Subject: benchtop filling machine for small vials

Hello,

We supply small laboratories that fill glass vials by hand, which is slow and uneven. We want to offer them a benchtop gantry liquid filling machine and expect to take 200 a year.

The vial is 16 mm across and 60 mm tall, with a 12.8 mm mouth. One load should hold at least 80 vials. The machine fills four at a time with 5 ml of a water-like liquid, within 1%, and finishes a load in two minutes. Some customers will bring their own trays with bottles up to 120 mm tall. Allow for 5 kg of loaded tray, and 2 kg of extra equipment on the filling head.

The liquid may touch only parts that can be flushed or replaced. It comes from the user's own containers through hoses of 5 mm bore.

The machine has to stand on a bench space 600 mm wide and 800 mm deep, under a shelf at 1,000 mm, and weigh no more than 70 kg. It runs from a 230 V socket through a standard IEC C13 lead, and is to be rated at 400 W.

Spills will happen, and the machine is wiped down daily with water and mild detergent. Spilt liquid must not reach the mains or the controls. Loose vials and cloths lying at the edge must not slide under the moving parts.

The operator sets the dose and the tray pattern at the front, and needs an emergency stop there. Releasing it must not restart anything, and the filling head must not sink when the power goes.

Please send us your proposal.

Kind regards

The designer's answer:

**What the tray asks of the axes**

Four nozzles suit rows that divide by four, so the tray holds 12 × 8 = 96 vials at a pitch of 28 mm. The nozzles have the same pitch. Each row takes three fillings, 112 mm apart.

- X needs 2 × 112 = 224 mm and gets 300.
- Y needs 7 × 28 = 196 mm and gets 250.
- Z needs 40 mm for the vials, from 18 above the mouth to 22 inside. Another 60 mm upward serves the 120 mm bottles.

A load takes 24 fillings, so two minutes allow 5 s each. At 200 mm/s on X and Y and 100 mm/s on Z, one filling takes about 0.5 s down, 1.9 dosing, 0.5 up and 0.7 to the next place: 3.6 s.

**Bridge, pumps and drive**

| Choice | Taken | Rejected, and why |
|---|---|---|
| Front-to-back motion | Table moves under a fixed bridge; about 9 kg with full payload | Moving bridge: over 20 kg with beam, columns and pumps, and all their leads move too |
| Dosing | Peristaltic pumps | Piston pumps: seals and valves are wetted and must be stripped for cleaning |
| Slides | Ball screws | Belt on a 60 mm/turn pulley: the Z motor's 0.275 N m gives 29 N, but the loaded head weighs 37 N |

Between the fence panes the deck needs 258 mm of table, 250 of travel and gaps of 22 and 40: 570 mm. The columns stand 460 apart, and their duct covers clear the table by 40 on each side.

**One screw set for three slides**

All axes share a 12 mm screw, a pair of 8 × 22 × 7 angular contact bearings at the driven end, a floating 626 at the other and 15 mm miniature rails. Peak force is taken at half the motor's holding torque and 90% efficiency.

| Axis | Needed | Available |
|---|---|---|
| Y, lead 10 | 9 kg × 2 m/s² = 18 N, plus seal drag | 2π × 0.6 × 0.9 / 0.01 = 340 N peak, 225 at speed |
| X, lead 10 | about 7.3 kg × 2 = 15 N, plus drag | the same |
| Z, lead 4 | 3.8 kg × 9.8 = 37 N | 2π × 0.275 × 0.9 / 0.004 = 390 N peak, 200 at speed |

The Y motor sits in line, inside its module. An in-line X motor would run through the column, so it lies behind the beam's web on a 1:1 belt. Z has a belt too, with its motor behind the slide.

Both bearing blocks of a screw stand in one milled bed with 0.06 mm of nominal play. The bed is cut in the rail seats' set-up, so screw and rails line up without shims. The ball nut has 0.5 mm of room across its bore and is tightened last, after the slide has been run from end to end.

Z has one rail with two blocks 43 mm apart. The 20 N payload hangs 66 mm ahead of the rail, which puts 20 × 66 / 43 = 31 N on each block. A nozzle that strikes something, 71 ahead of the screw, raises this to 390 × 71 / 43 = 640 N. The outermost nozzle also lies 51 to the side of the screw, which adds 390 × 51 / 43 = 460 N sideways: 1,100 N in all, against a static rating of about 5,600 N for a block of this size.

**Holding the head up**

The loaded head turns the screw with at most 37 × 0.004 / 2π = 0.024 N m. A spring-applied brake of 0.14 N m holds nearly six times that. It sits on the screw itself, so once set it holds even without the belt. If the belt breaks while the brake is released, the head can sink until the stop button is pressed. The guard described under the weak spots must keep hands from under it.

**Dosing four lines**

A silicone tube of 3.2 mm bore delivers an estimated 0.54 ml a turn. At 300 rpm, 5 ml takes 5 / 0.54 / 5 = 1.9 s. The rollers' pulse is estimated at 0.04 ml, or 0.8% of the dose.

Liquid touches only tube, connectors, hoses and 316 nozzles. Two thumb screws open each pump for a new tube.

**Metal for accuracy, sheet for the wet side**

A 1.5 mm deck can't hold slides in line, so an 8 mm subplate under it ties the Y module and columns together.

| Pieces | Material | Process, and what it asks |
|---|---|---|
| Base, cladding, pump housing | 304 sheet, 1.5 mm | laser and bend; base seams welded |
| Slide bodies, beam, covers, motor box | 6063-T6 | extrusion, sawn; seats milled afterwards |
| Columns, carriages, blocks, table, end plates | 6061-T6 | milling |
| Subplate | 6061-T6, 8 mm | laser, dowel holes reamed |
| Rods, tray posts / nozzles | 303 / 316 | turning |
| Fence panes / tray top | polycarbonate / acrylic | routed sheet |
| Electrical plate | galvanised steel | laser and bend |
| Its runners | acetal | milling |

Six extrusion sections cover seven pieces, because the X and Z covers share one. The motor box uses only 82 mm × 200 = 16 m a year, a poor use of a die. I accept that for walls without seams at their corners.

Rails, screws, bearings, motors, pumps, drivers, supplies, controller and touchscreen are bought.

**Keeping spills from the mains**

O-rings seal the ten screw and dowel holes under the Y module, and two grommets close round its leads. Sills 15 mm high guard the cable ducts in the columns, and a drip shield covers hatch, vents and inlet. Mains wiring keeps to the left of the base, mostly in clips and lidded ducts.

The stop button breaks the coils of the contactor and the motor relay, and the brake's supply. They return only after a reset on the screen.

**Leads and hoses that follow the head**

Z leads run through a 25-link chain on the beam and down the left column. X and pump leads use the right column. Four polyurethane hoses, 8 × 5, arch over the Z slide and pass through an eye that travels with it. They are meant to stand by their own stiffness, with the slack for full travel in the arch; that is to be tested.

**Assembly and service**

1. Weld the base; fit subplate and controls.
2. Build and run in the Y module, then bolt it down from below.
3. Build the bridge on the bench, set it on its dowels and bolt it.
4. Fit pumps, Z module, chain and head.
5. Close the floor and slide in the wired electrical plate from the rear.
6. Fit fence, hoses and tray; home and calibrate.

For service the hatch comes off, and the electrical plate unplugs and draws out to the rear. The tray lifts 12 mm and slides out forwards.

**Check against the brief**

| Target | Verdict |
|---|---|
| 600 × 800 × 1,000 mm | Width and depth met without the guard: 542 over the fence screws, 697 from stop button to drip shield. Height about 880 over the hoses. All three to be measured with the guard, shut and open |
| 70 kg | Budget 54 kg; the summed parts come nearer 62, which leaves 8 for the guard. To be weighed with it |
| 80 vials | Met: 96 |
| Two minutes a load | 24 × 3.6 = 86 s calculated, plus homing; to be timed together |
| 5 ml within 1% | To be tested, with the pumps' torque |
| 120 mm bottles | Met on a 5 mm tray floor: 18 mm under the raised nozzles, 14 under the pump housing's screws |
| 5 kg and 2 kg | Met on drive force, as above. Extra equipment must clamp to the nozzle rods, as the head has no other free fixing |
| Wetted parts | Met; replacing a hose needs a key for its clip and a new cable tie |
| User's 5 mm hoses | Met: 6 mm barbs on the pump inlets |
| 230 V, IEC lead | Met by a C14 inlet |
| 400 W | To be tested. The supplies give 350 + 50 W, so at full output their losses would take the draw above 400. The machine asks for less: with every motor at its rated load, an estimated 150 W at the shafts, 100 lost in motors and drivers and 20 for the controls make 270 / 0.85 = 318 W from the socket |
| Spills away from mains and controls | To be tested, once the Y slots are sealed and the vents between the pumps, with motors and drivers behind them, have splash hoods |
| Daily wiping | Sheet, anodised aluminium and clear panes stand water and mild detergent; the Y cover is still too weak, see below |
| Loose items at the edge | Met by a 67 mm fence; a push of 10 N in the middle of a side pane bows it by about 5 mm, as the column 4 mm behind it holds it up, and the table is 76 away. The Y module stops the front pane after 3 to 5 |
| Front controls, stop, no restart, no sinking | Met by the circuit and the brake |

Weak spots that must go:

- The work area is open from above. The nozzle clamps come within 13 mm of the vials, and Z can push with 390 N. A clear guard must close the area from the fence up, with a switch in the stop circuit that cuts the drives and sets the brake when it opens. Each load then starts with homing, for which 120 − 86 = 34 s remain, and the guard's weight adds to the 62 kg.
- At the front stop the table's edge is 22 mm behind and 12 above the fence's top: 25 mm apart, less as the bumper squashes. The same guard must keep fingers out of this gap.

Also open until release:
- The slides have open slots, so a large spill can reach the rails, and on Y the motor and home sensor. The slots need lip seals.
- The steppers have no encoders, and a lost step shows only at the next homing. Either encoders or a check at the home sensors during the load must be added.
- A push of about 23 N on the middle of the Y cover brings it onto the carriage, and wiping can press that hard. It must become thicker; 15 mm are free between it and the table.

The model that follows still lacks the guard. That holds up the release, because hands could be crushed. Three things have to be worked out for it: a door that opens under the shelf and lets the tray out forwards, a way through for the hoses, whose sway is still untested, and the rear, where 168 mm are open between the fence and the pump housing.

design.py (build123d, millimetres) builds the pieces and their assembly, and ends with product, the parts list, where each made piece names the folder of its shop programs. Its other words: bodies: what moves as one, the first standing still; joins: how the copies of a body hold; joints: a tree, each at 0 in the pose drawn; holds_by: the pair that keeps a setting, or hand, or load; stops: copies that meet at the end of a range; loops: pins that close a linkage; couples: gears, screws, belts and cables; cables: drawn only; order: each copy with the way it comes from, and how far; show: about six seconds of the product at work; carries: the load of its use; yearly: how many are made in a year; spec: the ratings, loads, sizes and flows of such a product; drives: what moves each axis; tools: tool points with their payload; unit: two parts of one bought reducer or screw; tolerances: datums, sizes and fits that matter, by piece. Part 1 of 5:

FILE: design.py
"""Benchtop gantry filler: a tray on Y, four nozzles on X and Z, four peristaltic pumps in the bridge."""

import math
from collections import defaultdict
from contextlib import contextmanager
from functools import cache

from build123d import *


# Stainless sheet and the base
SHEET, BEND_R = 1.5, 1.5
BASE_W, DECK_D, SLOPE_RUN = 540, 590, 77
BASE_Z, LIP_Z, DECK_Z = 25, 56, 220
SHELL_LINE = [(DECK_D, BASE_Z), (DECK_D, DECK_Z), (0, DECK_Z), (-SLOPE_RUN, LIP_Z), (-SLOPE_RUN, BASE_Z)]
SIDE_FLANGE, FLOOR_LIP, FLOOR_GAP = 36, 12, 2
FOOT_D, FOOT_SOLE, FOOT_WEB, FOOT_X, FOOT_YS = 38, 27, 8, 248, (-47, 253, 560)
FLOOR_SCREW_YS, KEY_HOLE = (103, 335, 505), 10  # a key reaches the column bolts through the floor
SUBPLATE_T, SUBPLATE_W, SUBPLATE_YS, SPINE_W, SPINE_YS = 8, 528, (355, 485), 140, (25, 560)
FLANGE_GAP, SUBPLATE_STUDS = 5, [(s * x, y) for x, y in ((55, 130), (150, 420)) for s in (-1, 1)]
WELD_STUD, FENCE_STUD, WELD_FLANGE = (5, 16), (4, 10), (1.5, 1)  # ISO 13918 PT: thread and length; how much wider the flange is, and its height

# Control face: across, and down the slope from the deck's edge
SCREEN_AT, SCREEN_W, SCREEN_H, SCREEN_T, SCREEN_CUT = (0, -90), 204, 150, 6, (192, 138)
GLASS_W, GLASS_H, SCREEN_DEEP, SCREEN_CLAMP_PITCH = 154, 86, 28, 80
SWITCH_AT, SWITCH_PLATE, SWITCH_HOLES, SWITCH_DEEP = (-184, -90), 50, 36, 42
LAMP_AT, STOP_AT, BUTTON_HOLE, BUTTON_DEEP = (178, -53), (178, -132), 22.3, 46

# Rear wall: across and height
OPENING_W, OPENING_ZS, HATCH_W, HATCH_ZS = 406, (40, 175), 436, (30, 190)  # the electrical plate passes through
HATCH_HOLES = [(s * x, z) for x, z in ((70, 182.5), (210.5, 182.5), (210.5, 116), (210.5, 50)) for s in (-1, 1)]
FAN_AT, FAN_S, FAN_T, FAN_HOLES = (150, 130), 80, 25, 71.5
INLET_AT, INLET_CUT, INLET_HOLES = (-244, 135), (27.5, 32), 40  # IEC 60320 C14, on its side
INLET_PINS, INLET_DEEP = [(-7, 3), (7, 3), (0, 7)], 24  # live, neutral and earth
BOOT_INSIDE, BOOT_WALL, BOOT_DEEP = (25.5, 30), 2, 46  # the inlet's body stretches its boot by 6%
STUD_D, STUD_L, EARTH_STUDS, HATCH_STUD = 4, 12, [(-244, 70), (-244, 172), (244, 60), (244, 120)], (96, 80)
VENT_L, VENT_W, VENT_PITCH, VENTS_AT = 56, 4, 8, (-125, 116)
DRIP_W, DRIP_Z, DRIP_FLANGE, DRIP_OUT, DRIP_FALL = 520, 204, 12, 16, 6

# Fence
GUARD_T, GUARD_H, GUARD_X, GUARD_YS, GUARD_SCREW_ZS, GUARD_HOLE = 5, 67, 264, (7, 577), (15, 51), 5
POST_T, POST_LEG, POST_H, POST_SCREW, POST_FOOT_HOLE, POST_FOOT_D = 2, 27, 61, 17, (14, 17.5), 6

# Columns, measured from the inner face, the middle of the depth and the deck
COLUMN_X, COLUMN_Y, COLUMN_W, COLUMN_D, COLUMN_H = 230, 420, 30, 110, 459  # flush with the beam: the chain rolls over the cap
CORE_W, CLAD_INSIDE, CORE_H = COLUMN_W - SHEET, COLUMN_D - 2 * SHEET, COLUMN_H - SHEET
CLAD_GAP, CORE_CHAMFER = 0.6, 2  # 0.3 for each of the cladding's bends, all at the rear: its front flange carries the covers and bears on the core
CORE_FRONT, CORE_REAR = -CLAD_INSIDE / 2, CLAD_INSIDE / 2 - CLAD_GAP
BRIDGE_Y = COLUMN_Y - COLUMN_D / 2
COLUMN_BOLTS = [(20, y) for y in (-43, -26, 26, 43)]
COLUMN_DOWELS, DOWEL_D, DOWEL_L = [(6.5, -34.5), (6.5, 34.5)], 5, 20
DOWEL_PRESS, DOWEL_PLAY = 0.02, 0.3  # tight in the subplate; the play in the columns lets the bridge be set square
DOWEL_FIT, PIN_D, PIN_L, PIN_DEEP = 0.1, 4, 10, 6  # the play of every other dowel in the piece that it locates; the short dowels
O_RING, O_RING_SEAT = (8, 1.5), (11.2, 1.2)  # round each hole in the deck under the Y module, squeezed by a fifth
DUCT_DEEP, DUCT_R = 22, 9  # the cable duct
SILL_H, SILL_HOLE, SILL_X, SILL_Y = 15, 14, 13, 8  # a sill keeps what is spilt on the deck out of the duct
DUCT = [(-17, SILL_H), (17, SILL_H), (17, 55), (40, 55), (40, 205), (17, 205), (17, 260), (40, 260), (40, 453), (11, 453),
        (11, 345), (-17, 345), (-17, 205), (-40, 205), (-40, 55), (-17, 55)]
CAP_SCREWS, CLAD_SCREW, CLAD_HOLES = [(20, -42), (20, 46)], (20, 30), {4: 5, 5: 6}
CLAD_REAR = [(8, z) for z in (30, 400)]  # near the rear flange's free edge, which about 130 N spring onto the core
COVER_H, COVER_SCREWS = 232, [(y, z) for y in (-44, 44) for z in (42, 222)]

# In a module x runs across, y up from its base, z toward the drive.
# The screw set of all three slides
SCREW_D, JOURNAL_D, END_D, FLAT_DEEP = 12, 8, 6, 0.5
SHOULDER, JOURNAL_L, DRIVE_L, TAIL_L, BRAKE_TAIL_L = 4, 24, 20, 9, 23
NUT_D, NUT_L, NUT_FLANGE_D, NUT_FLANGE_T, NUT_FLATS, NUT_PCD = 24, 30, 40, 10, 30, 32
NUT_HOLES = [(NUT_PCD / 2 * math.cos(math.radians(a)), NUT_PCD / 2 * math.sin(math.radians(a))) for a in (45, 135, 225, 315)]
NUT_ROOM = 0.5  # the nut finds its place before its screws are tightened, which is done last
NUT_BLOCK_W, NUT_BLOCK_TOP, NUT_SCREW_X, NUT_SCREW_ZS = 42, 16, 16.5, (-8, -22)
NECK_W, NECK_TOP, NECK_SCREW_X = 29, 28, 8
AXIS_H, BLOCK_W, BLOCK_TOP, BLOCK_SCREW_X, BLOCK_SINK = 17, 44, 15, 16.5, 7.5
BEARING_BLOCK_L, BEARING_SCREW_Z, TAIL_BLOCK_L = 18, 7, 12
BED_H, BED_PLAY, BED_LEAD_IN = 2, 0.06, 0.5  # both blocks stand between the shoulders of a bed, which is milled in the rail seats' set-up
FIXED_BEARING, TAIL_BEARING = (8, 22, 7, 12.5), (6, 19, 6, 10.2)  # 708 and 626: bore, outside, width, inner ring
RINGS_PROUD, TAIL_FLOAT = 0.3, 1  # the cap bears on the fixed rings alone, the narrowest too; the tail bearing can slide either way
FLANK_LIMIT, DEPTH_LIMIT = 0.015, 0.03  # plus or minus: on each face that centres a block or the Y motor, and on the depth of the fixed rings' seat
CAP_T, CAP_HOLES = 3, [(x, y) for x in (-10, 10) for y in (-10, 10)]
BRAKE_D, BRAKE_L, BRAKE_HOLES = 32, 18, [(-9.5, -9.5), (9.5, 9.5)]
BUMPER_D, BUMPER_H, BUMPER_RECESS, BUMPER_SINK = 8, 9, 8.2, 2
BUSH_HOLE, PLUG_OUT, MOTOR_FLAT, PILOT_PLAY = 10, 3, 15, 0.04
RAIL_W, RAIL_H, RAIL_PITCH, RAIL_SINK, RAIL_SHOULDER, SEAT_T = 15, 10, 40, 4.5, 1.5, 6  # miniature rail 15
GUIDE_H, GUIDE_W, GUIDE_L, GUIDE_HOLES, GUIDE_PITCH = 16, 32, 42, (25, 20), 43
CARRIAGE_T = 8
SENSOR_T, SENSOR_W, SENSOR_H, SENSOR_FOOT, SENSOR_HOLES = 7, 14, 24, 3, (11.5, 18.5)
FLAG_T, FLAG_W, FLAG_L, FLAG_LEG, FLAG_HOLES = 1, 7, 18, 23, (11, 19)  # the screws pass beside the sensor's fork
PULLEY_TEETH, PULLEY_L, PULLEY_HUB, BELT_PITCH, BELT_W, BELT_MID = 20, 20.2, 7.5, 3, 9, 13.85  # HTD 3M
NEMA23 = dict(side=56.4, length=56, holes=47.14, pilot=38.1, boss=1.6, shaft=8, reach=21)
NEMA17 = dict(side=42.3, length=48, holes=31, pilot=22, boss=2, shaft=5, reach=24)

# Y module, along the deck
Y_W, Y_H, Y_WALL_H, Y_FRONT, Y_REAR, Y_PLATE_T, Y_CAP_T, Y_LEDGE = 120, 64, 47, 22, 522, 10, 30, 10
FLUTE_W, FLUTE_DEEP = 3, 0.35  # the fine grooves of the extrusions
Y_GROOVES, Y_COVER_T, Y_BEAD = (13, 19, 25, 31, 37), 2.5, (8, 7)
Y_END_SCREW, Y_COVER_SCREW, Y_TOP_SCREW = (43, 10), (56, 60.5), (43, 5)
Y_POSE, Y_RANGE, Y_LEAD = 262, (-104, 146), 10  # the table stops 22 short of the fence, so that it shears no finger
Y_AXIS, Y_SEAT, Y_RAIL_X, Y_RAIL_MID, Y_RAIL_L, Y_NUT = 32, 32, 39, 241, 360, -2
Y_MOTOR, Y_MOTOR_PLATE_T, Y_EAR_H, Y_SENSOR, Y_COUPLING = 462, 10, 10, 425, 426
Y_WINDOW, Y_BOLTS = (59, 410, 525), [(x, z) for x in (-41, 41) for z in (60, 200, 340, 480)]
Y_DOWELS = [(41, 130), (41, 410)]
Y_GROMMETS = [(16, Y_SENSOR + SENSOR_T / 2), (0, Y_MOTOR + NEMA23["length"] + 4)]
Y_CARRIAGE_W, Y_CARRIAGE_L, WING_SCREW_X, WING_SCREW_ZS = 160, 86, 74.5, (-34, 0, 34)
CHEEK_T, CHEEK_L, CHEEK_LIP, CHEEK_SCREW_ZS = 10, 154, (10, 6), (-60, 0, 60)
CHEEK_PIN_ZS = (-70, 70)

# Table and tray
TABLE_W, TABLE_D, TABLE_T, TABLE_Z, TABLE_FLOOR = 376, 258, 19, 299, 9
TRAY_W, TRAY_D, TRAY_R, TRAY_PLAY, TRAY_BASE_T, TRAY_TOP_T = 356, 228, 8, 0.3, 5, 10
TRAY_POST_D, TRAY_POST_L, TRAY_SINK = 8, 23, 4
TRAY_POSTS = [(x, y) for x in (-170, 0, 170) for y in (-107, 0, 107) if x or y]
VIAL_D, VIAL_H, VIAL_PITCH, VIAL_COLUMNS, VIAL_ROWS, VIAL_HOLE = 16, 60, 28, 12, 8, 16.5

# X module: the beam, its base plane on the rear of its web
BEAM_Z, BEAM_H, BEAM_FRONT, BEAM_REAR, BEAM_LIP, BEAM_FLANGE, WEB_T = 628, 102, 60, 60, 3, 5, 6
BEAM_BOLTS = [(x, y) for x in (-41, 41) for y in (0.5, 29.5)]
BEAM_DOWELS, BEAM_BOSS = [(-28.5, 5.5), (28.5, 5.5)], (34, 11)
LID_W, LID_T, LID_GROOVES, LID_GROOVE_PITCH, LID_SCREW_X = 78, 4, 5, 5, 15  # the covers of X and Z
X_COVER_L, X_COVER_SCREW = 508, 249
LABEL_W, LABEL_H, LABEL_T, LABEL_XS, LABEL_Z = 72, 44, 0.5, (-190, 190), 627
X_POSE, X_HALF_TRAVEL, X_LEAD = -6, 150, 10
X_SEAT, X_RAIL_X, X_RAIL_L, X_NUT, X_SENSOR, X_SENSOR_HOLE = 35, 31, 400, 7, 206, -11
X_BELT_TEETH, X_MOTOR, X_MOTOR_PLATE_T, X_MOTOR_FOOT, BELT_SLACK = 55, 198, 8, 15, 1.5
X_CARRIAGE_L, X_WING, X_WING_H, X_WING_SCREW = 96, (40, 47), 10, (43.5, 43)
X_POST_L = 10
X_CABLE_SLOT, HOOD_SCREW_XS = (180, 223, 18), (-200, 0, 200)

# Z module
Z_W, Z_LIP_H, Z_WALL, Z_BOTTOM, Z_TOP, Z_PLATE_T, Z_COVER_Y = 112, 45, 5, 487, 768, 8, 50
Z_GROOVE, Z_END_SCREW = 35, (51.5, 5)
Z_POSE, Z_RANGE, Z_LEAD = 634, (-40, 60), 4
Z_SCREW_X, Z_RAIL_X, Z_SEAT, Z_RAIL_MID, Z_RAIL_L, Z_NUT, Z_SENSOR = -17, 22, 23, 644, 200, 2, 745
Z_BELT_TEETH, Z_MOTOR, Z_MOTOR_PLATE, Z_MOTOR_SCREW_X, Z_BELT_SLACK = 50, 736, (57, 44, 6), 25, (-1, 0.5)
Z_NOTCH, Z_CABLE_HOLE, Z_GROMMET = (-31, 9, 745), (40.5, 752), (34, 752)
Z_CARRIAGE_L, Z_WING, Z_WING_L, Z_WING_TOP = 86, 41, 60, 60
BOX_D, BOX_BOTTOM, BOX_WALL, BOX_LID_T, BOX_GROOVES = 47, 686, 2, 2, (4, 14)
BOX_SCREWS = [(x, y) for x in (-Z_END_SCREW[0], Z_END_SCREW[0]) for y in (-5, -42.5)]
BRACKET_T, BRACKET_W, BRACKET_AT, BRACKET_PITCH = 4, 22, (47.5, 26), 9
BRACKET_FOOT, BRACKET_RISE, BRACKET_ANGLE, BRACKET_L = (8, 13), 27, 65, 66
EYE_AT, EYE_D, EYE_HOLE, EYE_BORE, EYE_GRIP = (46, -27), 36, 28, 25, 6  # behind the hoses the bracket's end forks round a nylon eye

# Filling head
HEAD_T, HEAD_TOP, HEAD_BOTTOM, HEAD_FOOT_W, HEAD_FOOT_H, HEAD_FILLET = 10, 677, 428, 162, 32, 8
HEAD_SCREWS = [(x, z) for x in (-47.5, 47.5) for z in (629, 665)]
HEAD_PINS = [(-47.5, 647), (47.5, 647)]
ROD_D, ROD_PLAY, ROD_PITCH, ROD_OUT, ROD_BLOCK_W, ROD_BLOCK_D = 6, 0.05, 16, 10, 12, 20
ROD_LOCK_X = 2.5
CLAMP_W, CLAMP_REAR, CLAMP_FRONT, CLAMP_LOW, CLAMP_HIGH, CLAMP_LUG = 15, 9, 26, 18, 9, (5, 22)
NOZZLES, NOZZLE_OUT, NOZZLE_D, NOZZLE_BORE, NOZZLE_L, NOZZLE_TIP, NOZZLE_SCREW_Z = 4, 14, 8, 4, 102, 391, -4
NOZZLE_SHIFT = 8  # the clamps slide on the rods and are set by hand
BARB_D, BARB_NECK, BARB_LAND, BARB_GROOVE, NOZZLE_TAPER = 6, 5.2, 2, 3, (1, 3)  # the ridges stretch a hose by a fifth

# Cable chain on the beam
CHAIN_PITCH, CHAIN_H, CHAIN_W, CHAIN_WALL, CHAIN_Y, CHAIN_X, CHAIN_END = 20, 21, 26, 3, 439, -133, 40
CHAIN_LOWER, CHAIN_BEND, CHAIN_UPPER, CHAIN_SCREWS = 14, 5, 6, (12, 30)
LINK_SWING, LINK_PLAY, LINK_PIN, LINK_BAR = 42, 0.2, 5, 8  # a link bends one way only, down to a radius of 28
TIE_W, TIE_T, TIE_X, TIE_LOOP, TIE_Z = 2.5, 1, -43, (15.6, 7), -1  # the strain relief at each end

# Pump housing and pumps
PUMP_COVER_W, PUMP_COVER_ZS, PUMP_COVER_SCREWS = 502, (457, 572), [(x, z) for x in (-241, 241) for z in (473, 557)]
PUMP_FLOOR, PUMP_WALL_Y, PUMP_TOP = 455, 535, 574
PUMP_TRAY_SCREWS, PUMP_WINDOW = [(y, z) for y in (390, 467) for z in (490, 540)], (405, 458, 485, 560)
TRAY_GAP = 0.3  # beside each side of the pump tray, which its screws draw out against the column
PUMP_PITCH, PUMP_Z, PUMP_D, PUMP_L, PUMP_GRIP = 136, 487, 54, 42, [(-5, 20), (7, 20), (13, 61), (1, 63)]
MOUNT_T, MOUNT_PILOT, PUMP_LID_Z, PUMP_SCREW_R = 5, 26, 31, 22.5
TUBE_D, TUBE_BORE, TUBE_R, TUBE_Z, TUBE_TOP, TUBE_HOLD = 6.4, 3.2, 14.8, 20, 36, 5.8  # pump tube of size 16
TUBE_BARB, HOSE_D, HOSE_BORE = (4, 3.4), 8, 5  # ridge and neck of the connector's small end
ROLLER_D, ROLLER_GAP = 8, 2.6  # the tube's two walls, 3.2 together, are squeezed by 19%
COLLAR_T, CONNECTOR_BORE, PUMP_VENTS_Z, PUMP_VENTS = 2, 2.4, 510, 11
HOSE_CLIP_Z, SLEEVE_D, SLEEVE_L = 554.5, 8, 15  # a clip over each outlet, between the lid's grip and the hood, takes the hose's pull and holds it upright
DRIVER_BAR, DRIVER_BAR_Y, DRIVER_PITCH, PUMP_DRIVER_HOLES = (410, 56, 8), 410, 107, 79
HOOD_LIP, HOOD_SCREW_Z = 15, 564

# Electrical plate: all that carries mains stands at its left edge, and the 24 V wiring to the right of the earth terminals
PLATE_W, PLATE_YS, PLATE_LIPS, PLATE_Z, PLATE_NOSE = 400, (115, DECK_D), (12, 20), 46, 10
PLATE_SCREWS = [(-170, 58), (170, 58)]  # through the hatch: across and height
RUNNER_T, RUNNER_H, RUNNER_L, RUNNER_Y, RUNNER_SCREW_PITCH = 12, 30, 440, 366, 190
SLOT_W, SLOT_DEEP, SLOT_FLARE, SLOT_PLAY = 3, 5, (15, 3), 0.5
MAINS_X, CLIP_YS, CLIP_D, CLIP_T, CLIP_W, CLIP_HOLE, FLOOR_STUD = -227, (110, 250, 390), 7, 1.2, 10, 11.5, (222, 500)
MOTOR_SUPPLY, MOTOR_SUPPLY_AT = dict(length=215, width=115, ends=9, holes=(150, 50), thread=4, deep=4, screw=6), (10, 272)
LOGIC_SUPPLY, LOGIC_SUPPLY_AT = dict(length=99, width=82, ends=5, holes=(74, 62), thread=3, deep=2, screw=4), (-48, 166)
SUPPLY_H, SUPPLY_STEP, SUPPLY_TERMINAL_H, SUPPLY_PITCH = 30, 17, 20, 9.5
AXIS_DRIVERS_AT, AXIS_DRIVER_HOLES, AXIS_DRIVER_H = [(70, 495), (120, 495), (170, 495)], 111, 76
FILTER_AT, FILTER_HOLES, FILTER_H, FILTER_TERMINALS = (-169, 282), 72, 32, (40, 28)
MAINS_DUCTS = {"Front": (-123, 222, 190), "Rear": (-166, 487, 70)}  # x, y, length
TRUNK_W, TRUNK_H, TRUNK_WALL, TRUNK_SLOT, TRUNK_PITCH, TRUNK_SCREW_IN, TRUNK_BEAD = 40, 60, 1.5, 6, 10, 15, 0.8  # their section and slots
DIN_Y, DIN_L, DIN_SCREW_XS, DIN_W, DIN_H = 385, 380, (-150, 0, 150), 35, 7.5
DIN_UNITS = {"Breaker": (-166, 36, 2), "Contactor": (-123, 45, 4), "Earth terminals": (-90, 18, 3),
             "Terminal row": (-43, 72, 9), "Motor relay": (9, 27, 2), "Controller": (100, 150, 12)}  # x, width, ways
DIN_UNIT_H, DIN_TERMINALS = 55, 66
COUPLERS = {"Mains": (-166, 550, 3), "Pump supply": (66, 577, 2)}  # x, y, ways
COUPLER_PITCH, COUPLER_HOLES, COUPLER_H, COUPLER_PLUG_H, COUPLER_TERMINAL = 7.62, 40, 20, 18, (-14, 14)
BOARD_AT, BOARD_W, BOARD_D, BOARD_T, BOARD_POST = (-45, 515), 170, 100, 1.6, 10
BOARD_HOLES = [(s * x, t * y) for x, y in ((80, 45), (27, 22)) for s in (-1, 1) for t in (-1, 1)]
SOCKETS = {"24 V": (-62, -38), "controller supply": (-44, -38), "controller": (0, -36), "contactor": (-70, -6), "relay": (46, -38),
           "Z driver": (70, -20), "Y driver": (70, -2), "X driver": (70, 18), "stop": (-68, 22), "brake": (-62, 38), "lamp": (-46, 38),
           "pump drivers": (-22, 38), "Z sensor": (2, 38), "Y sensor": (20, 38), "X sensor": (38, 38), "screen": (54, 38), "fan": (66, 38)}
CORE, HEAVY, THIN, PAIR, POWER = 2.5, 3.5, 3.5, 4, 5  # diameters: a core of 1 and of 2.5 mm2; sheathed, a sensor's lead, thin cores, a motor's lead

# Fasteners: thread pitch, clearance hole, counterbore, clinch nut's hole; heads as diameter, height and key
PITCH = {3: 0.5, 4: 0.7, 5: 0.8, 6: 1, 8: 1.25}
CLEAR = {3: 3.4, 4: 4.5, 5: 5.5, 6: 6.6, 8: 9}
SINK = {3: 6.5, 4: 8, 5: 10, 6: 11}
CLINCH = {3: (4.2, 6.3, 1.5), 4: (5.4, 7.9, 2), 6: (8.7, 11, 4)}
STANDOFF = {3: 4.2}
NUTS, FLANGE_NUT = {4: (7, 3.2), 5: (8, 4.7)}, (10, 4.6)
WASHER = {3: (3.2, 7, 0.5), 4: (4.3, 9, 0.8), 5: (5.3, 10, 1), 6: (6.4, 12, 1.6)}
HEADS = {"ISO4762": {3: (5.5, 3, 2.5), 4: (7, 4, 3), 5: (8.5, 5, 4), 6: (10, 6, 5), 8: (13, 8, 6)},
         "ISO7380": {3: (5.7, 1.65, 2), 4: (7.6, 2.2, 2.5), 5: (9.5, 2.75, 3)},
         "ISO10642": {3: (6.72, 1.86, 2), 4: (8.96, 2.48, 2.5)},
         "ISO4026": {3: (3, 0, 1.5), 4: (4, 0, 2), 5: (5, 0, 2.5)}}

# Sizes that follow from the others
PX, NX, PY, NY, PZ, NZ = (1, 0, 0), (-1, 0, 0), (0, 1, 0), (0, -1, 0), (0, 0, 1), (0, 0, -1)
SIDES = (-1, 1)
X_RANGE = (-X_HALF_TRAVEL - X_POSE, X_HALF_TRAVEL - X_POSE)
BEAM_L, BEAM_BASE_Y, BEAM_TOP = 2 * COLUMN_X, BRIDGE_Y + BEAM_FRONT, BEAM_Z + BEAM_H / 2
SCREW_Y, Z_LEDGE = WEB_T + AXIS_H, WEB_T + BED_H
X_MOTOR_Y = SCREW_Y - (X_BELT_TEETH - PULLEY_TEETH) * BELT_PITCH / 2
Z_MOTOR_Y = SCREW_Y - (Z_BELT_TEETH - PULLEY_TEETH) * BELT_PITCH / 2
Z_BASE_Y = BEAM_BASE_Y - (X_SEAT + GUIDE_H + CARRIAGE_T + X_WING_H)
Y_SADDLE = Y_POSE - (CHEEK_L - Y_CARRIAGE_L) / 2  # the carriage lies flush with the cheeks' front ends
Y_ENDS = (Y_SADDLE + Y_NUT + Y_RANGE[0] - NUT_L - BUMPER_H, Y_SADDLE + Y_NUT + Y_RANGE[1] + NUT_FLANGE_T + BUMPER_H)
X_ENDS = (X_NUT - X_HALF_TRAVEL - NUT_L - BUMPER_H, X_NUT + X_HALF_TRAVEL + NUT_FLANGE_T + BUMPER_H)
Z_ENDS = (Z_POSE + Z_NUT + Z_RANGE[0] - NUT_L - BUMPER_H, Z_POSE + Z_NUT + Z_RANGE[1] + NUT_FLANGE_T + BUMPER_H)
CHEEK_H = TABLE_Z - DECK_Z - Y_SEAT - GUIDE_H
ROD_Z, ROD_SCREW_X = HEAD_BOTTOM + HEAD_FOOT_H / 2, (HEAD_FOOT_W - ROD_BLOCK_W) / 2
CHAIN_R = CHAIN_PITCH / 2 / math.sin(math.pi / 2 / CHAIN_BEND)
CHAIN_Z, CHAIN_TURN_X = BEAM_TOP + CHAIN_H / 2, CHAIN_X + CHAIN_LOWER * CHAIN_PITCH
CHAIN_TOP_X, CHAIN_LINKS = CHAIN_TURN_X - CHAIN_UPPER * CHAIN_PITCH, CHAIN_LOWER + CHAIN_BEND + CHAIN_UPPER
CHAIN_INSIDE, CHAIN_END_TOP = CHAIN_W - 2 * CHAIN_WALL, Z_TOP - CHAIN_Z - 2 * CHAIN_R
PUMP_XS = [(k - (NOZZLES - 1) / 2) * PUMP_PITCH for k in range(NOZZLES)]
HOSE_CLIP_SCREWS = [(x - TUBE_R + CLIP_HOLE, HOSE_CLIP_Z) for x in PUMP_XS]
DRIVER_XS = [(k - (NOZZLES - 1) / 2) * DRIVER_PITCH for k in range(NOZZLES)]
NOZZLE_XS = [X_POSE + NOZZLE_SHIFT + (k - (NOZZLES - 1) / 2) * VIAL_PITCH for k in range(NOZZLES)]
NOZZLE_Y = Z_BASE_Y - Z_WING_TOP - HEAD_T - ROD_OUT - NOZZLE_OUT
PLATE_TOP, BARB_L = PLATE_Z + SHEET, 2 * (BARB_LAND + BARB_GROOVE)
CLIP_STUDS = [(MAINS_X + CLIP_HOLE, y) for y in CLIP_YS]
RUNNER_X = PLATE_W / 2 + SLOT_PLAY - SLOT_DEEP + RUNNER_T / 2
RUNNER_SCREWS = [(s * RUNNER_X, RUNNER_Y + k * RUNNER_SCREW_PITCH) for s in SIDES for k in (-1, 0, 1)]
COLUMN_SCREWS = [(s * (COLUMN_X + x), COLUMN_Y + y) for s in SIDES for x, y in COLUMN_BOLTS]
DECK_DOWELS = [(s * (COLUMN_X + x), COLUMN_Y + y) for s in SIDES for x, y in COLUMN_DOWELS] + [(-x, y) for x, y in Y_DOWELS]
BRACKET_SCREWS = [(BRACKET_AT[0], BRACKET_AT[1] + s * BRACKET_PITCH / 2) for s in SIDES]

# Frames: the control face and rear wall from the deck's front edge, the modules and fence posts in the product
FACE = Plane((0, 0, 0), x_dir=PX, z_dir=(0, LIP_Z - DECK_Z, SLOPE_RUN)).location
REAR = Plane((0, DECK_D, -DECK_Z), x_dir=PX, z_dir=NY).location
DECK = Pos(0, 0, DECK_Z)
Y_FRAME = Plane((0, 0, DECK_Z), x_dir=NX, z_dir=PY).location
X_FRAME = Plane((0, BEAM_BASE_Y, BEAM_Z), x_dir=NZ, z_dir=NX).location
Z_FRAME = Plane((X_POSE, Z_BASE_Y, 0), x_dir=NX, z_dir=PZ).location
CORNERS = [Pos(x, y, 0) * Rot(0, 0, 90 * k) for k, (x, y) in
           enumerate([(-GUARD_X, GUARD_YS[0]), (GUARD_X, GUARD_YS[0]), (GUARD_X, GUARD_YS[1]), (-GUARD_X, GUARD_YS[1])])]


# ---------------------------------------------------------------- features

def on(way, points):
    """Places at the points, their z toward way."""
    return [Plane(origin=point, z_dir=way).location for point in points]


def spot(place, x=0, y=0, z=0):
    """A point of that frame."""
    return (place * Pos(x, y, z)).position


def grid(across, along):
    """Four points on a rectangle about the origin."""
    return [(i * across / 2, j * along / 2) for i in SIDES for j in SIDES]


def both_halves(half):
    """A section from its half on +x."""
    return [*half, *((-x, y) for x, y in half[::-1] if x)]


def outline(points, radius=0):
    """A sketch through the points, its corners rounded."""
    turn = sum(a[0] * b[1] - a[1] * b[0] for a, b in zip(points, [*points[1:], points[0]]))
    with BuildSketch() as sketch:
        Polygon(*(points if turn > 0 else points[::-1]), align=None)
        if radius:
            fillet(sketch.vertices(), radius)
    return sketch.sketch


def beside(points, distance):
    """The line that runs at a distance on the left of a polyline."""
    ways = [(Vector(b) - Vector(a)).normalized() for a, b in zip(points, points[1:])]
    lefts = [Vector(-way.Y, way.X) for way in (ways[0], *ways, ways[-1])]
    moved = [Vector(p) + (a + b) * (distance / (1 + a.dot(b))) for p, a, b in zip(points, lefts, lefts[1:])]
    return [(p.X, p.Y) for p in moved]


def strip(points, thickness=SHEET, radius=BEND_R):
    """The section of a bent sheet whose metal lies on the left of the polyline."""
    other = beside(points, thickness)
    with BuildSketch() as sketch:
        Polygon(*points, *other[::-1], align=None)
        for a, b, c, twin in zip(points, points[1:], points[2:], other[1:]):
            left = (b[0] - a[0]) * (c[1] - b[1]) > (b[1] - a[1]) * (c[0] - b[0])
            for corner, outer in ((b, left), (twin, not left)):
                fillet(sketch.vertices().sort_by_distance((*corner, 0))[0], radius + thickness * outer)
    return sketch.sketch


@cache
def turned(*profile):
    """A body about z from its (radius, z) outline."""
    with BuildPart() as body:
        revolve(Plane.XZ * outline(profile), Axis.Z)
    return body.part


def slab(xs, ys, zs, mode=Mode.ADD):
    """A box between two values of x, of y and of z."""
    with Locations((sum(xs) / 2, sum(ys) / 2, sum(zs) / 2)):
        Box(abs(xs[1] - xs[0]), abs(ys[1] - ys[0]), abs(zs[1] - zs[0]), mode=mode)


def span(size, middle=0):
    return middle - size / 2, middle + size / 2


def disc(d, zs, mode=Mode.ADD, at=((0, 0),)):
    """Round bosses or pockets along z."""
    with Locations(*[(x, y, sum(zs) / 2) for x, y in at]):
        Cylinder(d / 2, abs(zs[1] - zs[0]), mode=mode)


def hole(way, points, *steps):
    """Holes whose mouths look toward way; steps: (diameter, depth) from the mouth inward."""
    profile = [(0, 0), *((d / 2, -depth) for d, depth in steps)]
    with Locations(*on(way, points)):
        add(turned(*profile, *([(0, profile[-1][1])] if profile[-1][0] else [])), mode=Mode.SUBTRACT)


def drill(way, points, d, depth):
    hole(way, points, (d, 0), (d, depth))


def seat(way, points, d, depth, lead_in=0.5):
    """Reamed or bored, with a lead-in."""
    hole(way, points, (d + 2 * lead_in, 0), (d, lead_in), (d, depth))


def drill_point(d):
    return d / 2 / math.tan(math.radians(59))


def tap(way, points, m, depth):
    """A blind thread, with the core drilled two pitches further."""
    core, end = m - PITCH[m], depth + 2 * PITCH[m]
    hole(way, points, (m, 0), (m, depth), (core, depth), (core, end), (0, end + drill_point(core)))


def dowel_hole(way, points, d, depth, further=0):
    """Blind and reamed, with a lead-in; for a machine reamer the core is drilled further."""
    core, end = round(d - 0.2, 1), depth + further
    hole(way, points, (d + 0.6, 0), (d, 0.3), (d, depth), (core, depth), *[(core, end)] * bool(further), (0, end + drill_point(core)))


def tap_through(way, points, m, depth):
    drill(way, points, m, depth)


def counterbore(way, points, m, sink, depth):
    hole(way, points, (SINK[m], 0), (SINK[m], sink), (CLEAR[m], sink), (CLEAR[m], depth))


def countersink(way, points, m, depth):
    head = HEADS["ISO10642"][m][0]
    hole(way, points, (head, 0), (CLEAR[m], (head - CLEAR[m]) / 2), (CLEAR[m], depth))


def rounded_between(width, zs, radius):
    """A rounded rectangle on the centre line, between two heights."""
    with BuildSketch(mode=Mode.PRIVATE) as sketch:
        with Locations((0, sum(zs) / 2)):
            RectangleRounded(width, zs[1] - zs[0], radius)
    return sketch.sketch


def rail_holes(length, middle=0):
    count = length // RAIL_PITCH
    return [middle + (k - (count - 1) / 2) * RAIL_PITCH for k in range(count)]


def block_holes(ends, x=0):
    """Where the screws of a tail block and a bearing block stand: across and along."""
    return [(x + s * BLOCK_SCREW_X, z) for z in (ends[0] - TAIL_BLOCK_L / 2, ends[1] + BEARING_SCREW_Z) for s in SIDES]


def guide_holes(rails):
    """Where the screws of a carriage's rail blocks stand: across and along."""
    return [(rail + x, s * GUIDE_PITCH / 2 + z) for rail in rails for s in SIDES for x, z in grid(*GUIDE_HOLES)]


def groove(x, y, side, width=1.6, depth=0.8):
    """The corners of a groove in a section's upright wall, going up."""
    return [(x, y - width / 2), (x - side * depth, y - width / 2), (x - side * depth, y + width / 2), (x, y + width / 2)]


# ---------------------------------------------------------------- base

def make_base_shell():
    """Rear wall, deck, control face and lip, bent from one sheet. Origin: the middle of the deck's front edge."""
    with BuildPart() as shell:
        extrude(Plane.YZ * strip([(y, z - DECK_Z) for y, z in SHELL_LINE]), BASE_W / 2, both=True)
        with BuildSketch(Plane(FACE)):
            with Locations(SCREEN_AT):
                RectangleRounded(*SCREEN_CUT, 1)
            with Locations(LAMP_AT, STOP_AT):
                Circle(BUTTON_HOLE / 2)
            with Locations(SWITCH_AT):
                Circle(6)
                with Locations(*grid(SWITCH_HOLES, SWITCH_HOLES)):
                    Circle(CLEAR[4] / 2)
        extrude(amount=-SHEET, mode=Mode.SUBTRACT)
        with BuildSketch(Plane(REAR)):  # service opening, inlet and earth studs
            add(rounded_between(OPENING_W, OPENING_ZS, 3))
            with Locations(*HATCH_HOLES):
                Circle(CLINCH[4][0] / 2)
            with Locations(Pos(*INLET_AT) * Rot(0, 0, 90)):
                RectangleRounded(*INLET_CUT, 1)
                with Locations(*[(x, 0) for x in span(INLET_HOLES)]):
                    Circle(CLINCH[3][0] / 2)
            with Locations(*EARTH_STUDS):
                Circle(STUD_D / 2)
        extrude(amount=SHEET, mode=Mode.SUBTRACT)
        extrude(deck_openings(grommet=20, dowel=DOWEL_D + 1), -SHEET, mode=Mode.SUBTRACT)
    return shell.part


def deck_openings(grommet, dowel):
    """What passes through deck and subplate: bolts, dowels and cables."""
    with BuildSketch() as openings:
        with Locations(*[(-x, y) for x, y in Y_BOLTS]):
            Circle(CLEAR[6] / 2)
        with Locations(*[(-x, y) for x, y in Y_GROMMETS]):
            Circle(grommet / 2)
        with Locations(*COLUMN_SCREWS):
            Circle(CLEAR[8] / 2)
        with Locations(*DECK_DOWELS):
            Circle(dowel / 2)
        for s in SIDES:
            with Locations((s * (COLUMN_X + SILL_X), COLUMN_Y)):
                SlotCenterToCenter(2 * SILL_Y, SILL_HOLE + 2, rotation=90)
    return openings.sketch


def make_left_side():
    """Is TIG welded into the shell's left end; its flanges carry floor and feet, and subplate and column bolts pass between them. Origin: on its outer face."""
    inner, low = beside(SHELL_LINE, SHEET), BASE_Z + SHEET
    start, gap = low + SHEET + BEND_R, (SUBPLATE_YS[0] - FLANGE_GAP, SUBPLATE_YS[1] + FLANGE_GAP)
    with BuildPart() as side:
        with BuildSketch(Plane.YZ) as wall:
            Polygon((inner[0][0], start), *inner[1:-1], (inner[-1][0], start), align=None)
            fillet(wall.vertices().sort_by(Axis.Y)[2:], BEND_R)
        extrude(amount=SHEET)
        for front, rear in ((inner[-1][0], gap[0]), (gap[1], inner[0][0])):
            extrude(Plane.XZ.offset(-rear) * strip([(0, start + 1), (0, low), (SIDE_FLANGE, low)]), rear - front)
        slab((0, SHEET), gap, (low, start))
        for y, s in zip(gap, SIDES):  # bend reliefs, filled when the side is welded in
            slab((0, SHEET), (y, y - s * SHEET), (low, start + 1), Mode.SUBTRACT)
        drill(NZ, [(BASE_W / 2 - FOOT_X, y, low) for y in FOOT_YS], CLINCH[6][0], SHEET)
        drill(NZ, [(BASE_W / 2 - FOOT_X, y, low) for y in FLOOR_SCREW_YS], CLINCH[4][0], SHEET)
    return side.part


def make_right_side():
    with BuildPart() as side:
        mirror(make_left_side(), about=Plane.YZ)
    return side.part


def make_floor():
    """Closes the base from below; a lip stiffens each end."""
    front, rear, bend = FLOOR_GAP - SLOPE_RUN, DECK_D - FLOOR_GAP, SHEET + BEND_R
    lip, edge = BASE_W / 2 - SIDE_FLANGE - 3, BASE_W / 2 - FLOOR_GAP
    with BuildPart() as floor:
        extrude(Plane.YZ * strip([(front, FLOOR_LIP), (front, 0), (rear, 0), (rear, FLOOR_LIP)]), lip, both=True)
        for s in SIDES:
            slab((s * lip, s * edge), (front + bend + 1, rear - bend - 1), (0, SHEET))
            slab((s * (lip + 2), s * edge), (front, rear), (0, SHEET))
        drill(NZ, [(s * FOOT_X, y, 0) for s in SIDES for y in FOOT_YS], CLEAR[6], SHEET)
        drill(NZ, [(s * FOOT_X, y, 0) for s in SIDES for y in FLOOR_SCREW_YS], CLEAR[4], SHEET)
        for points, d in ((RUNNER_SCREWS, CLEAR[4]), (COLUMN_SCREWS, KEY_HOLE), ([FLOOR_STUD, *CLIP_STUDS], STUD_D)):
            drill(NZ, [(x, y, 0) for x, y in points], d, SHEET)
    return floor.part


def make_hatch():
    """The service hatch, with the cooling air's inlet and the fan's outlet."""
    with BuildPart() as hatch:
        with BuildSketch():
            add(rounded_between(HATCH_W, HATCH_ZS, 4))
            with Locations(*HATCH_HOLES, *PLATE_SCREWS):
                Circle(CLEAR[4] / 2, mode=Mode.SUBTRACT)
            with Locations(HATCH_STUD):
                Circle(STUD_D / 2, mode=Mode.SUBTRACT)
            with Locations(VENTS_AT), GridLocations(VENT_L + 10, VENT_PITCH, 2, 11):
                SlotOverall(VENT_L, VENT_W, mode=Mode.SUBTRACT)
            with Locations(FAN_AT):
                for k in range(-4, 5):
                    with Locations((0, k * VENT_PITCH)):
                        SlotOverall(round(2 * math.sqrt((FAN_S / 2 - 3) ** 2 - (k * VENT_PITCH) ** 2)), VENT_W, mode=Mode.SUBTRACT)
                with Locations(*grid(FAN_HOLES, FAN_HOLES)):
                    Circle(CLEAR[4] / 2, mode=Mode.SUBTRACT)
        extrude(amount=SHEET)
    return hatch.part


def make_drip_shield():
    """Is seam welded to the rear wall, and throws what runs off the deck clear of hatch, vents and inlet."""
    with BuildPart() as shield:
        extrude(Plane.YZ * strip([(0, DRIP_FLANGE), (0, 0), (DRIP_OUT, -DRIP_FALL)]), DRIP_W / 2, both=True)
    return shield.part


def make_runner():
    """The electrical plate slides in its groove. Origin: under its middle."""
    (run_in, flare), end, low = SLOT_FLARE, RUNNER_L / 2, PLATE_Z - BASE_Z - SHEET
    half = [(end - run_in, low), (end, low - flare), (end, low + SLOT_W + flare), (end - run_in, low + SLOT_W)]
    with BuildPart() as runner:
        slab(span(RUNNER_T), span(RUNNER_L), (0, RUNNER_H))
        extrude(Plane.YZ.offset(RUNNER_T / 2) * outline(both_halves(half)), -SLOT_DEEP, mode=Mode.SUBTRACT)
        tap(NZ, [(0, k * RUNNER_SCREW_PITCH, 0) for k in (-1, 0, 1)], 4, 12)
    return runner.part


def make_subplate():
    """Ties the columns and the Y module together under the deck."""
    half = [(SPINE_W / 2, SPINE_YS[0]), (SPINE_W / 2, SUBPLATE_YS[0]), (SUBPLATE_W / 2, SUBPLATE_YS[0]),
            (SUBPLATE_W / 2, SUBPLATE_YS[1]), (SPINE_W / 2, SUBPLATE_YS[1]), (SPINE_W / 2, SPINE_YS[1])]
    with BuildPart() as plate:
        extrude(outline(both_halves(half), 8), SUBPLATE_T)
        extrude(deck_openings(grommet=30, dowel=DOWEL_D - DOWEL_PRESS), SUBPLATE_T, mode=Mode.SUBTRACT)
        drill(NZ, [(x, y, 0) for x, y in SUBPLATE_STUDS], WELD_STUD[0] + WELD_FLANGE[0] + 0.5, SUBPLATE_T)
    return plate.part


def supply_holes(supply, at):
    return [(at[0] + x, at[1] + y) for x, y in grid(*supply["holes"])]


DRIVER_SCREWS = [(x, y + s * AXIS_DRIVER_HOLES / 2) for x, y in AXIS_DRIVERS_AT for s in SIDES]
FILTER_SCREWS = [(FILTER_AT[0], FILTER_AT[1] + s * FILTER_HOLES / 2) for s in SIDES]
TRUNK_SCREWS = [(x, y + s * (length / 2 - TRUNK_SCREW_IN)) for x, y, length in MAINS_DUCTS.values() for s in SIDES]
DIN_SCREWS = [(x, DIN_Y) for x in DIN_SCREW_XS]
COUPLER_SCREWS = [(x + s * COUPLER_HOLES / 2, y) for x, y, _ in COUPLERS.values() for s in SIDES]
PLATE_NUTS = DRIVER_SCREWS + FILTER_SCREWS + DIN_SCREWS + COUPLER_SCREWS + TRUNK_SCREWS
BOARD_SCREWS = [(BOARD_AT[0] + x, BOARD_AT[1] + y) for x, y in BOARD_HOLES]


def make_electrical_plate():
    """A drawer that is wired on the bench. Every lead from the machine plugs in at its rear end, just inside the hatch."""
    (front, rear), side = PLATE_YS, PLATE_W / 2
    nose = [(side - PLATE_NOSE, front), (side, front), (side, front + 3 * PLATE_NOSE), (side - PLATE_NOSE, front + PLATE_NOSE)]
    with BuildPart() as plate:
        extrude(Plane.YZ * strip([(front, PLATE_LIPS[0]), (front, 0), (rear, 0), (rear, PLATE_LIPS[1])]), side, both=True)
        for s in SIDES:
            extrude(outline([(s * x, y) for x, y in nose]), PLATE_LIPS[0], mode=Mode.SUBTRACT)
        for points, d in ((supply_holes(MOTOR_SUPPLY, MOTOR_SUPPLY_AT), CLEAR[4]), (supply_holes(LOGIC_SUPPLY, LOGIC_SUPPLY_AT), CLEAR[3]),
                          (PLATE_NUTS, CLINCH[4][0]), (BOARD_SCREWS, STANDOFF[3])):
            drill(NZ, [(x, y, 0) for x, y in points], d, SHEET)
        drill(PY, [(x, rear, z - PLATE_Z) for x, z in PLATE_SCREWS], CLINCH[4][0], SHEET)
    return plate.part


def make_interface_board():
    """Series resistors, sensor lamps, the stop circuit and a keyed socket for each lead."""
    with BuildPart() as board:
        with BuildSketch():
            Rectangle(BOARD_W, BOARD_D)
            with Locations(*BOARD_HOLES):
                Circle(1.6, mode=Mode.SUBTRACT)
        extrude(amount=BOARD_T)
    return board.part


def guard(length, screws_apart):
    with BuildPart() as pane:
        Box(length, GUARD_H, GUARD_T, align=(Align.CENTER, Align.MIN, Align.MIN))
        drill(PZ, [(s * screws_apart / 2, y, GUARD_T) for s in SIDES for y in GUARD_SCREW_ZS], GUARD_HOLE, GUARD_T)
    return pane.part


def make_side_guard():
    inside = GUARD_YS[1] - GUARD_YS[0]
    return guard(inside + 2 * GUARD_T, inside - 2 * POST_SCREW)


def make_end_guard():
    return guard(2 * GUARD_X - 0.4, 2 * (GUARD_X - POST_SCREW))


def make_guard_post():
    """An angle in the fence's corner, with a foot that drops over a stud on the deck. Origin: under its outer corner."""
    bend = 2 * POST_T
    with BuildPart() as post:
        extrude(Plane.XY.offset(bend) * strip([(0, POST_LEG), (0, 0), (POST_LEG, 0)], POST_T, POST_T), POST_H - bend)
        extrude(Plane.XZ.offset(-POST_LEG) * strip([(0, bend + 1), (0, 0), (POST_LEG - 6, 0)], POST_T, POST_T), POST_LEG - 2 * bend)
        drill(NY, [(POST_SCREW, 0, z) for z in GUARD_SCREW_ZS], CLINCH[4][0], POST_T)
        drill(NX, [(0, POST_SCREW, z) for z in GUARD_SCREW_ZS], CLINCH[4][0], POST_T)
        drill(NZ, [(*POST_FOOT_HOLE, 0)], POST_FOOT_D, POST_T)
    return post.part


# ---------------------------------------------------------------- columns

BEAM_BOLT_SPOTS, BEAM_DOWEL_SPOTS = ([(BEAM_BASE_Y - y - COLUMN_Y, BEAM_Z - x - DECK_Z) for x, y in points] for points in (BEAM_BOLTS, BEAM_DOWELS))
CLAD_FRONT = {4: [CLAD_SCREW] + [(X_COVER_SCREW - COLUMN_X, BEAM_Z + s * LID_SCREW_X - DECK_Z) for s in SIDES],
              5: [(x - COLUMN_X, z - DECK_Z) for x, z in PUMP_COVER_SCREWS if x > 0]}

def make_right_column():
    """The core under the cladding, with the cable duct in its inner face. Origin: at the foot of that face."""
    with BuildPart() as core:
        slab((0, CORE_W), (CORE_FRONT, CORE_REAR), (0, CORE_H))
        chamfer(core.edges().filter_by(Axis.Z).group_by(Axis.X)[-1], CORE_CHAMFER)
        extrude(Plane.YZ * outline(DUCT, DUCT_R), DUCT_DEEP, mode=Mode.SUBTRACT)
        tap(NZ, [(x, y, 0) for x, y in COLUMN_BOLTS], 8, 18)
        drill(NZ, [(SILL_X, s * SILL_Y, 0) for s in SIDES], SILL_HOLE, SILL_H + DUCT_R)
        dowel_hole(NZ, [(x, y, 0) for x, y in COLUMN_DOWELS], DOWEL_D + DOWEL_PLAY, 15)
        dowel_hole(NX, [(0, y, z) for y, z in BEAM_DOWEL_SPOTS], DOWEL_D + DOWEL_FIT, DOWEL_L / 2 + 1, further=1)
        tap(PZ, [(x, y, CORE_H) for x, y in CAP_SCREWS], 3, 6)
        tap(NY, [(x, CORE_FRONT, z) for x, z in CLAD_FRONT[4]], 4, 8)
        tap(NY, [(x, CORE_FRONT, z) for x, z in CLAD_FRONT[5]], 5, 9)
        tap(PY, [(x, CORE_REAR, z) for x, z in CLAD_REAR], 4, 8)
        tap(NX, [(0, y, z) for y, z in COVER_SCREWS] + [(0, y - COLUMN_Y, z - DECK_Z) for y, z in PUMP_TRAY_SCREWS], 4, 8)
        counterbore(PX, [(CORE_W, y, z) for y, z in BEAM_BOLT_SPOTS], 6, 6.5, CORE_W)
    return core.part


def make_left_column():
    with BuildPart() as core:
        mirror(make_right_column(), about=Plane.YZ)
    return core.part


def make_right_cladding():
    half = COLUMN_D / 2
    with BuildPart() as cladding:
        extrude(strip([(0, -half), (COLUMN_W, -half), (COLUMN_W, half), (0, half)]), CORE_H)
        for m in (4, 5):
            drill(NY, [(x, -half, z) for x, z in CLAD_FRONT[m]], CLAD_HOLES[m], SHEET)
        drill(PY, [(x, half, z) for x, z in CLAD_REAR], CLAD_HOLES[4], SHEET)
    return cladding.part


def make_left_cladding():
    with BuildPart() as cladding:
        mirror(make_right_cladding(), about=Plane.YZ)
    return cladding.part


def make_column_cap():
    """Turned over, it serves the left column."""
    with BuildPart() as cap:
        with BuildSketch() as plan:
            Rectangle(COLUMN_W, COLUMN_D, align=(Align.MIN, Align.CENTER))
            fillet(plan.vertices().group_by(Axis.X)[-1], SHEET + BEND_R)
            with Locations(*CAP_SCREWS):
                Circle(CLEAR[3] / 2, mode=Mode.SUBTRACT)
        extrude(amount=SHEET / 2, both=True)
    return cap.part


def make_duct_cover():
    with BuildPart() as cover:
        with BuildSketch():
            RectangleRounded(CLAD_INSIDE, COVER_H, 2, align=(Align.CENTER, Align.MIN))
            with Locations(*[(y, z - 1) for y, z in COVER_SCREWS]):
                Circle(CLEAR[4] / 2, mode=Mode.SUBTRACT)
        extrude(amount=SHEET)
    return cover.part


# ---------------------------------------------------------------- the screw set, about the screw's axis

def block_section():
    """Foot and flanks of a bearing or tail block, which are cut in one set-up with its bore."""
    side = (BLOCK_W - BED_PLAY) / 2
    return outline(both_halves([(side - BED_LEAD_IN, -AXIS_H), (side, BED_LEAD_IN - AXIS_H), (side, BLOCK_TOP)]))


def make_bearing_block():
    """Holds the pair of angular contact bearings against a shoulder."""
    _, outside, width, _ = FIXED_BEARING
    length, deep = BEARING_BLOCK_L - RINGS_PROUD, 2 * width - RINGS_PROUD
    with BuildPart() as block:
        extrude(block_section(), length)
        hole(PZ, [(0, 0, length)], (outside + 1, 0), (outside, 0.5), (outside, deep), (outside - 4, deep), (outside - 4, length))
        tap(PZ, [(x, y, length) for x, y in CAP_HOLES], 3, 6)
        drill(NZ, [(BLOCK_SCREW_X, 0, 0)], BUMPER_RECESS, BUMPER_SINK)
        counterbore(PY, [(s * BLOCK_SCREW_X, BLOCK_TOP, BEARING_SCREW_Z) for s in SIDES], 4, BLOCK_SINK, AXIS_H + BLOCK_TOP)
    return block.part


def make_bearing_cap():
    """Clamps the outer rings."""
    with BuildPart() as cap:
        with BuildSketch():
            RectangleRounded(2 * BLOCK_TOP, 2 * BLOCK_TOP, 3)
            Circle(FIXED_BEARING[1] / 2 - 2, mode=Mode.SUBTRACT)
            with Locations(*CAP_HOLES):
                Circle(CLEAR[3] / 2, mode=Mode.SUBTRACT)
        extrude(amount=CAP_T)
    return cap.part


def make_tail_block():
    """Holds the floating bearing and, on Z, the brake."""
    with BuildPart() as block:
        extrude(block_section(), -TAIL_BLOCK_L)
        seat(PZ, [(0, 0, 0)], TAIL_BEARING[1], TAIL_BLOCK_L)
        tap_through(PZ, [(x, y, 0) for x, y in BRAKE_HOLES], 3, TAIL_BLOCK_L)
        drill(PZ, [(BLOCK_SCREW_X, 0, 0)], BUMPER_RECESS, BUMPER_SINK)
        counterbore(PY, [(s * BLOCK_SCREW_X, BLOCK_TOP, -TAIL_BLOCK_L / 2) for s in SIDES], 4, BLOCK_SINK, AXIS_H + BLOCK_TOP)
    return block.part


def nut_block(top, width_at_top, screw_x):
    with BuildPart() as block:
        slab(span(NUT_BLOCK_W), span(NUT_FLATS), (-NUT_L, 0))
        slab(span(width_at_top), (0, top), (-NUT_L, 0))
        seat(PZ, [(0, 0, 0)], NUT_D + NUT_ROOM, NUT_L, 0.3)
        tap(PZ, [(x, y, 0) for x, y in NUT_HOLES], 4, 11.5)
        tap(PY, [(s * screw_x, top, z) for s in SIDES for z in NUT_SCREW_ZS], 4, 10)
    return block.part


def make_nut_block():
    """Hangs the ball nut under the Y and the Z carriage."""
    return nut_block(NUT_BLOCK_TOP, NUT_BLOCK_W, NUT_SCREW_X)


def make_x_nut_block():
    """Its neck passes between the rail blocks."""
    return nut_block(NECK_TOP, NECK_W, NECK_SCREW_X)


def make_home_flag():
    """Dips into the home sensor. Origin: on the carriage's end face, in line with the blade."""
    with BuildPart() as flag:
        extrude(Plane.XZ * strip([(-FLAG_LEG, 0), (FLAG_T / 2, 0), (FLAG_T / 2, FLAG_L)], FLAG_T, FLAG_T), FLAG_W / 2, both=True)
        drill(NZ, [(-x, 0, 0) for x in FLAG_HOLES], CLEAR[3], FLAG_T)
    return flag.part


def carriage_holes(rails, nut_x, nut_z, screw_x, flag_x, flag_z):
    """The holes that every carriage has: for rail blocks, nut block and flag."""
    way = math.copysign(1, flag_z)
    counterbore(PY, [(x, CARRIAGE_T, z) for x, z in guide_holes(rails)], 3, 3.5, CARRIAGE_T)
    counterbore(PY, [(nut_x + s * screw_x, CARRIAGE_T, nut_z + z) for s in SIDES for z in NUT_SCREW_ZS], 4, 4.4, CARRIAGE_T)
    tap((0, 0, way), [(flag_x - way * x, CARRIAGE_T / 2, flag_z) for x in FLAG_HOLES], 3, 6)


def rail_seat(x, y, stock):
    """A section's corners from the top of a rail's shoulder down onto its seat; stock is left there for milling."""
    return [(x + RAIL_W / 2 - stock, y + RAIL_SHOULDER), (x + RAIL_W / 2 - stock, y + stock), (x - RAIL_W / 2 - 1, y + stock)]


def bed_side(y, stock, x=0, side=1):
    """A section's corners from the top of a shoulder down onto the blocks' bed; stock is left there for milling."""
    edge = x + side * (BLOCK_W / 2 - stock)
    return [(edge, y + BED_H), (edge, y + stock)]


# ---------------------------------------------------------------- Y module and table

def y_section(stock=0):
    """Outline and voids of the Y extrusion."""
    side, inner, floor = Y_W / 2, Y_RAIL_X - RAIL_W / 2 - 1, Y_AXIS - AXIS_H
    flutes = [p for y in Y_GROOVES for p in ((side, y - FLUTE_W / 2), (side - FLUTE_DEEP, y), (side, y + FLUTE_W / 2))]
    half = [(inner - 4, floor - WEB_T), (inner - 4, 0), (side, 0), *flutes,
            (side, Y_WALL_H), (side - 3.5, Y_WALL_H), (side - 3.5, Y_SEAT + RAIL_SHOULDER), *rail_seat(Y_RAIL_X, Y_SEAT, stock),
            (inner, floor + BED_H), *bed_side(floor, stock)]
    void = [(48, 5), (side - 4, 5), (side - 4, Y_SEAT - SEAT_T), (inner + 4, Y_SEAT - SEAT_T), (inner + 4, floor), (48, floor)]
    return both_halves(half), [void, [(-x, y) for x, y in void]]


def extrusion(section, length):
    outer, voids = section
    extrude(outline(outer), length)
    for void in voids:
        extrude(outline(void), length, mode=Mode.SUBTRACT)


def y_window():
    """The opening in the floor for coupling, motor and cables."""
    width, start, end = Y_WINDOW
    return [(-width / 2, start - Y_FRONT), (width / 2, start - Y_FRONT), (width / 2, end + 10 - Y_FRONT), (-width / 2, end + 10 - Y_FRONT)]


def make_y_body():
    length, floor = Y_REAR - Y_FRONT, Y_AXIS - AXIS_H
    on_seats = [(s * Y_RAIL_X, z) for s in SIDES for z in rail_holes(Y_RAIL_L, Y_RAIL_MID)] + [(Y_RAIL_X, Y_SENSOR + z) for z in SENSOR_HOLES]
    with BuildPart() as body:
        extrusion(y_section(), length)
        extrude(Plane.XZ * outline(y_window(), 7), -floor - BED_H, mode=Mode.SUBTRACT)
        tap_through(PY, [(x, Y_SEAT, z - Y_FRONT) for x, z in on_seats], 3, SEAT_T)
        tap_through(PY, [(s * Y_RAIL_X, Y_SEAT, Y_MOTOR - Y_MOTOR_PLATE_T / 2 - Y_FRONT) for s in SIDES], 4, SEAT_T)
        tap_through(PY, [(x, floor, z - Y_FRONT) for x, z in block_holes(Y_ENDS)], 4, WEB_T)
        tap_through(NY, [(x, 0, z - Y_FRONT) for x, z in Y_BOLTS], 6, floor)
        drill(NY, [(x, 0, z - Y_FRONT) for x, z in Y_BOLTS + Y_DOWELS], *O_RING_SEAT)
        dowel_hole(NY, [(x, O_RING_SEAT[1], z - Y_FRONT) for x, z in Y_DOWELS], DOWEL_D + DOWEL_FIT, DOWEL_L / 2, further=1)
        for way, z in ((NZ, 0), (PZ, length)):
            tap(way, [(s * Y_END_SCREW[0], Y_END_SCREW[1], z) for s in SIDES], 4, 12)
    return body.part


def y_cover_section():
    side, (wide, high) = Y_W / 2, Y_BEAD
    return both_halves([(side - wide, Y_H - Y_COVER_T), (side - wide, Y_H - high), (side, Y_H - high), (side, Y_H - 1.5), (side - 1.5, Y_H)]), []


def make_y_cover():
    length = Y_REAR - Y_FRONT
    with BuildPart() as cover:
        extrusion(y_cover_section(), length)
        drill(PY, [(s * Y_TOP_SCREW[0], Y_H, Y_TOP_SCREW[1]) for s in SIDES], CLEAR[4], Y_COVER_T)
        for way, z in ((NZ, 0), (PZ, length)):
            tap(way, [(s * Y_COVER_SCREW[0], Y_COVER_SCREW[1], z) for s in SIDES], 3, 8)
    return cover.part


def y_end(thickness):
    """An end plate from z = 0 outward, with its screw holes."""
    with BuildSketch() as face:
        Rectangle(Y_W, Y_H, align=(Align.CENTER, Align.MIN))
        fillet(face.vertices().group_by(Axis.Y)[-1], 2)
    extrude(face.sketch, thickness)
    counterbore(PZ, [(s * Y_END_SCREW[0], Y_END_SCREW[1], thickness) for s in SIDES], 4, 4.4, thickness)
    drill(PZ, [(s * Y_COVER_SCREW[0], Y_COVER_SCREW[1], thickness) for s in SIDES], CLEAR[3], thickness)


def make_y_front_plate():
    """Its ledge carries the cover."""
    top = Y_H - Y_COVER_T
    with BuildPart() as plate:
        y_end(Y_PLATE_T)
        slab(span(Y_W - 20), (top - 8, top), (-Y_LEDGE, 0))
        tap_through(PY, [(s * Y_TOP_SCREW[0], top, -Y_TOP_SCREW[1]) for s in SIDES], 4, 8)
    return plate.part


def make_y_rear_cap():
    with BuildPart() as cap:
        y_end(Y_CAP_T)
        with BuildSketch():  # room for the motor's lead and its grommet
            with Locations((0, Y_H / 2 - 15)):
                RectangleRounded(Y_WINDOW[0] + 10, Y_H + 14, 9)
        extrude(amount=Y_CAP_T - 6, mode=Mode.SUBTRACT)
    return cap.part
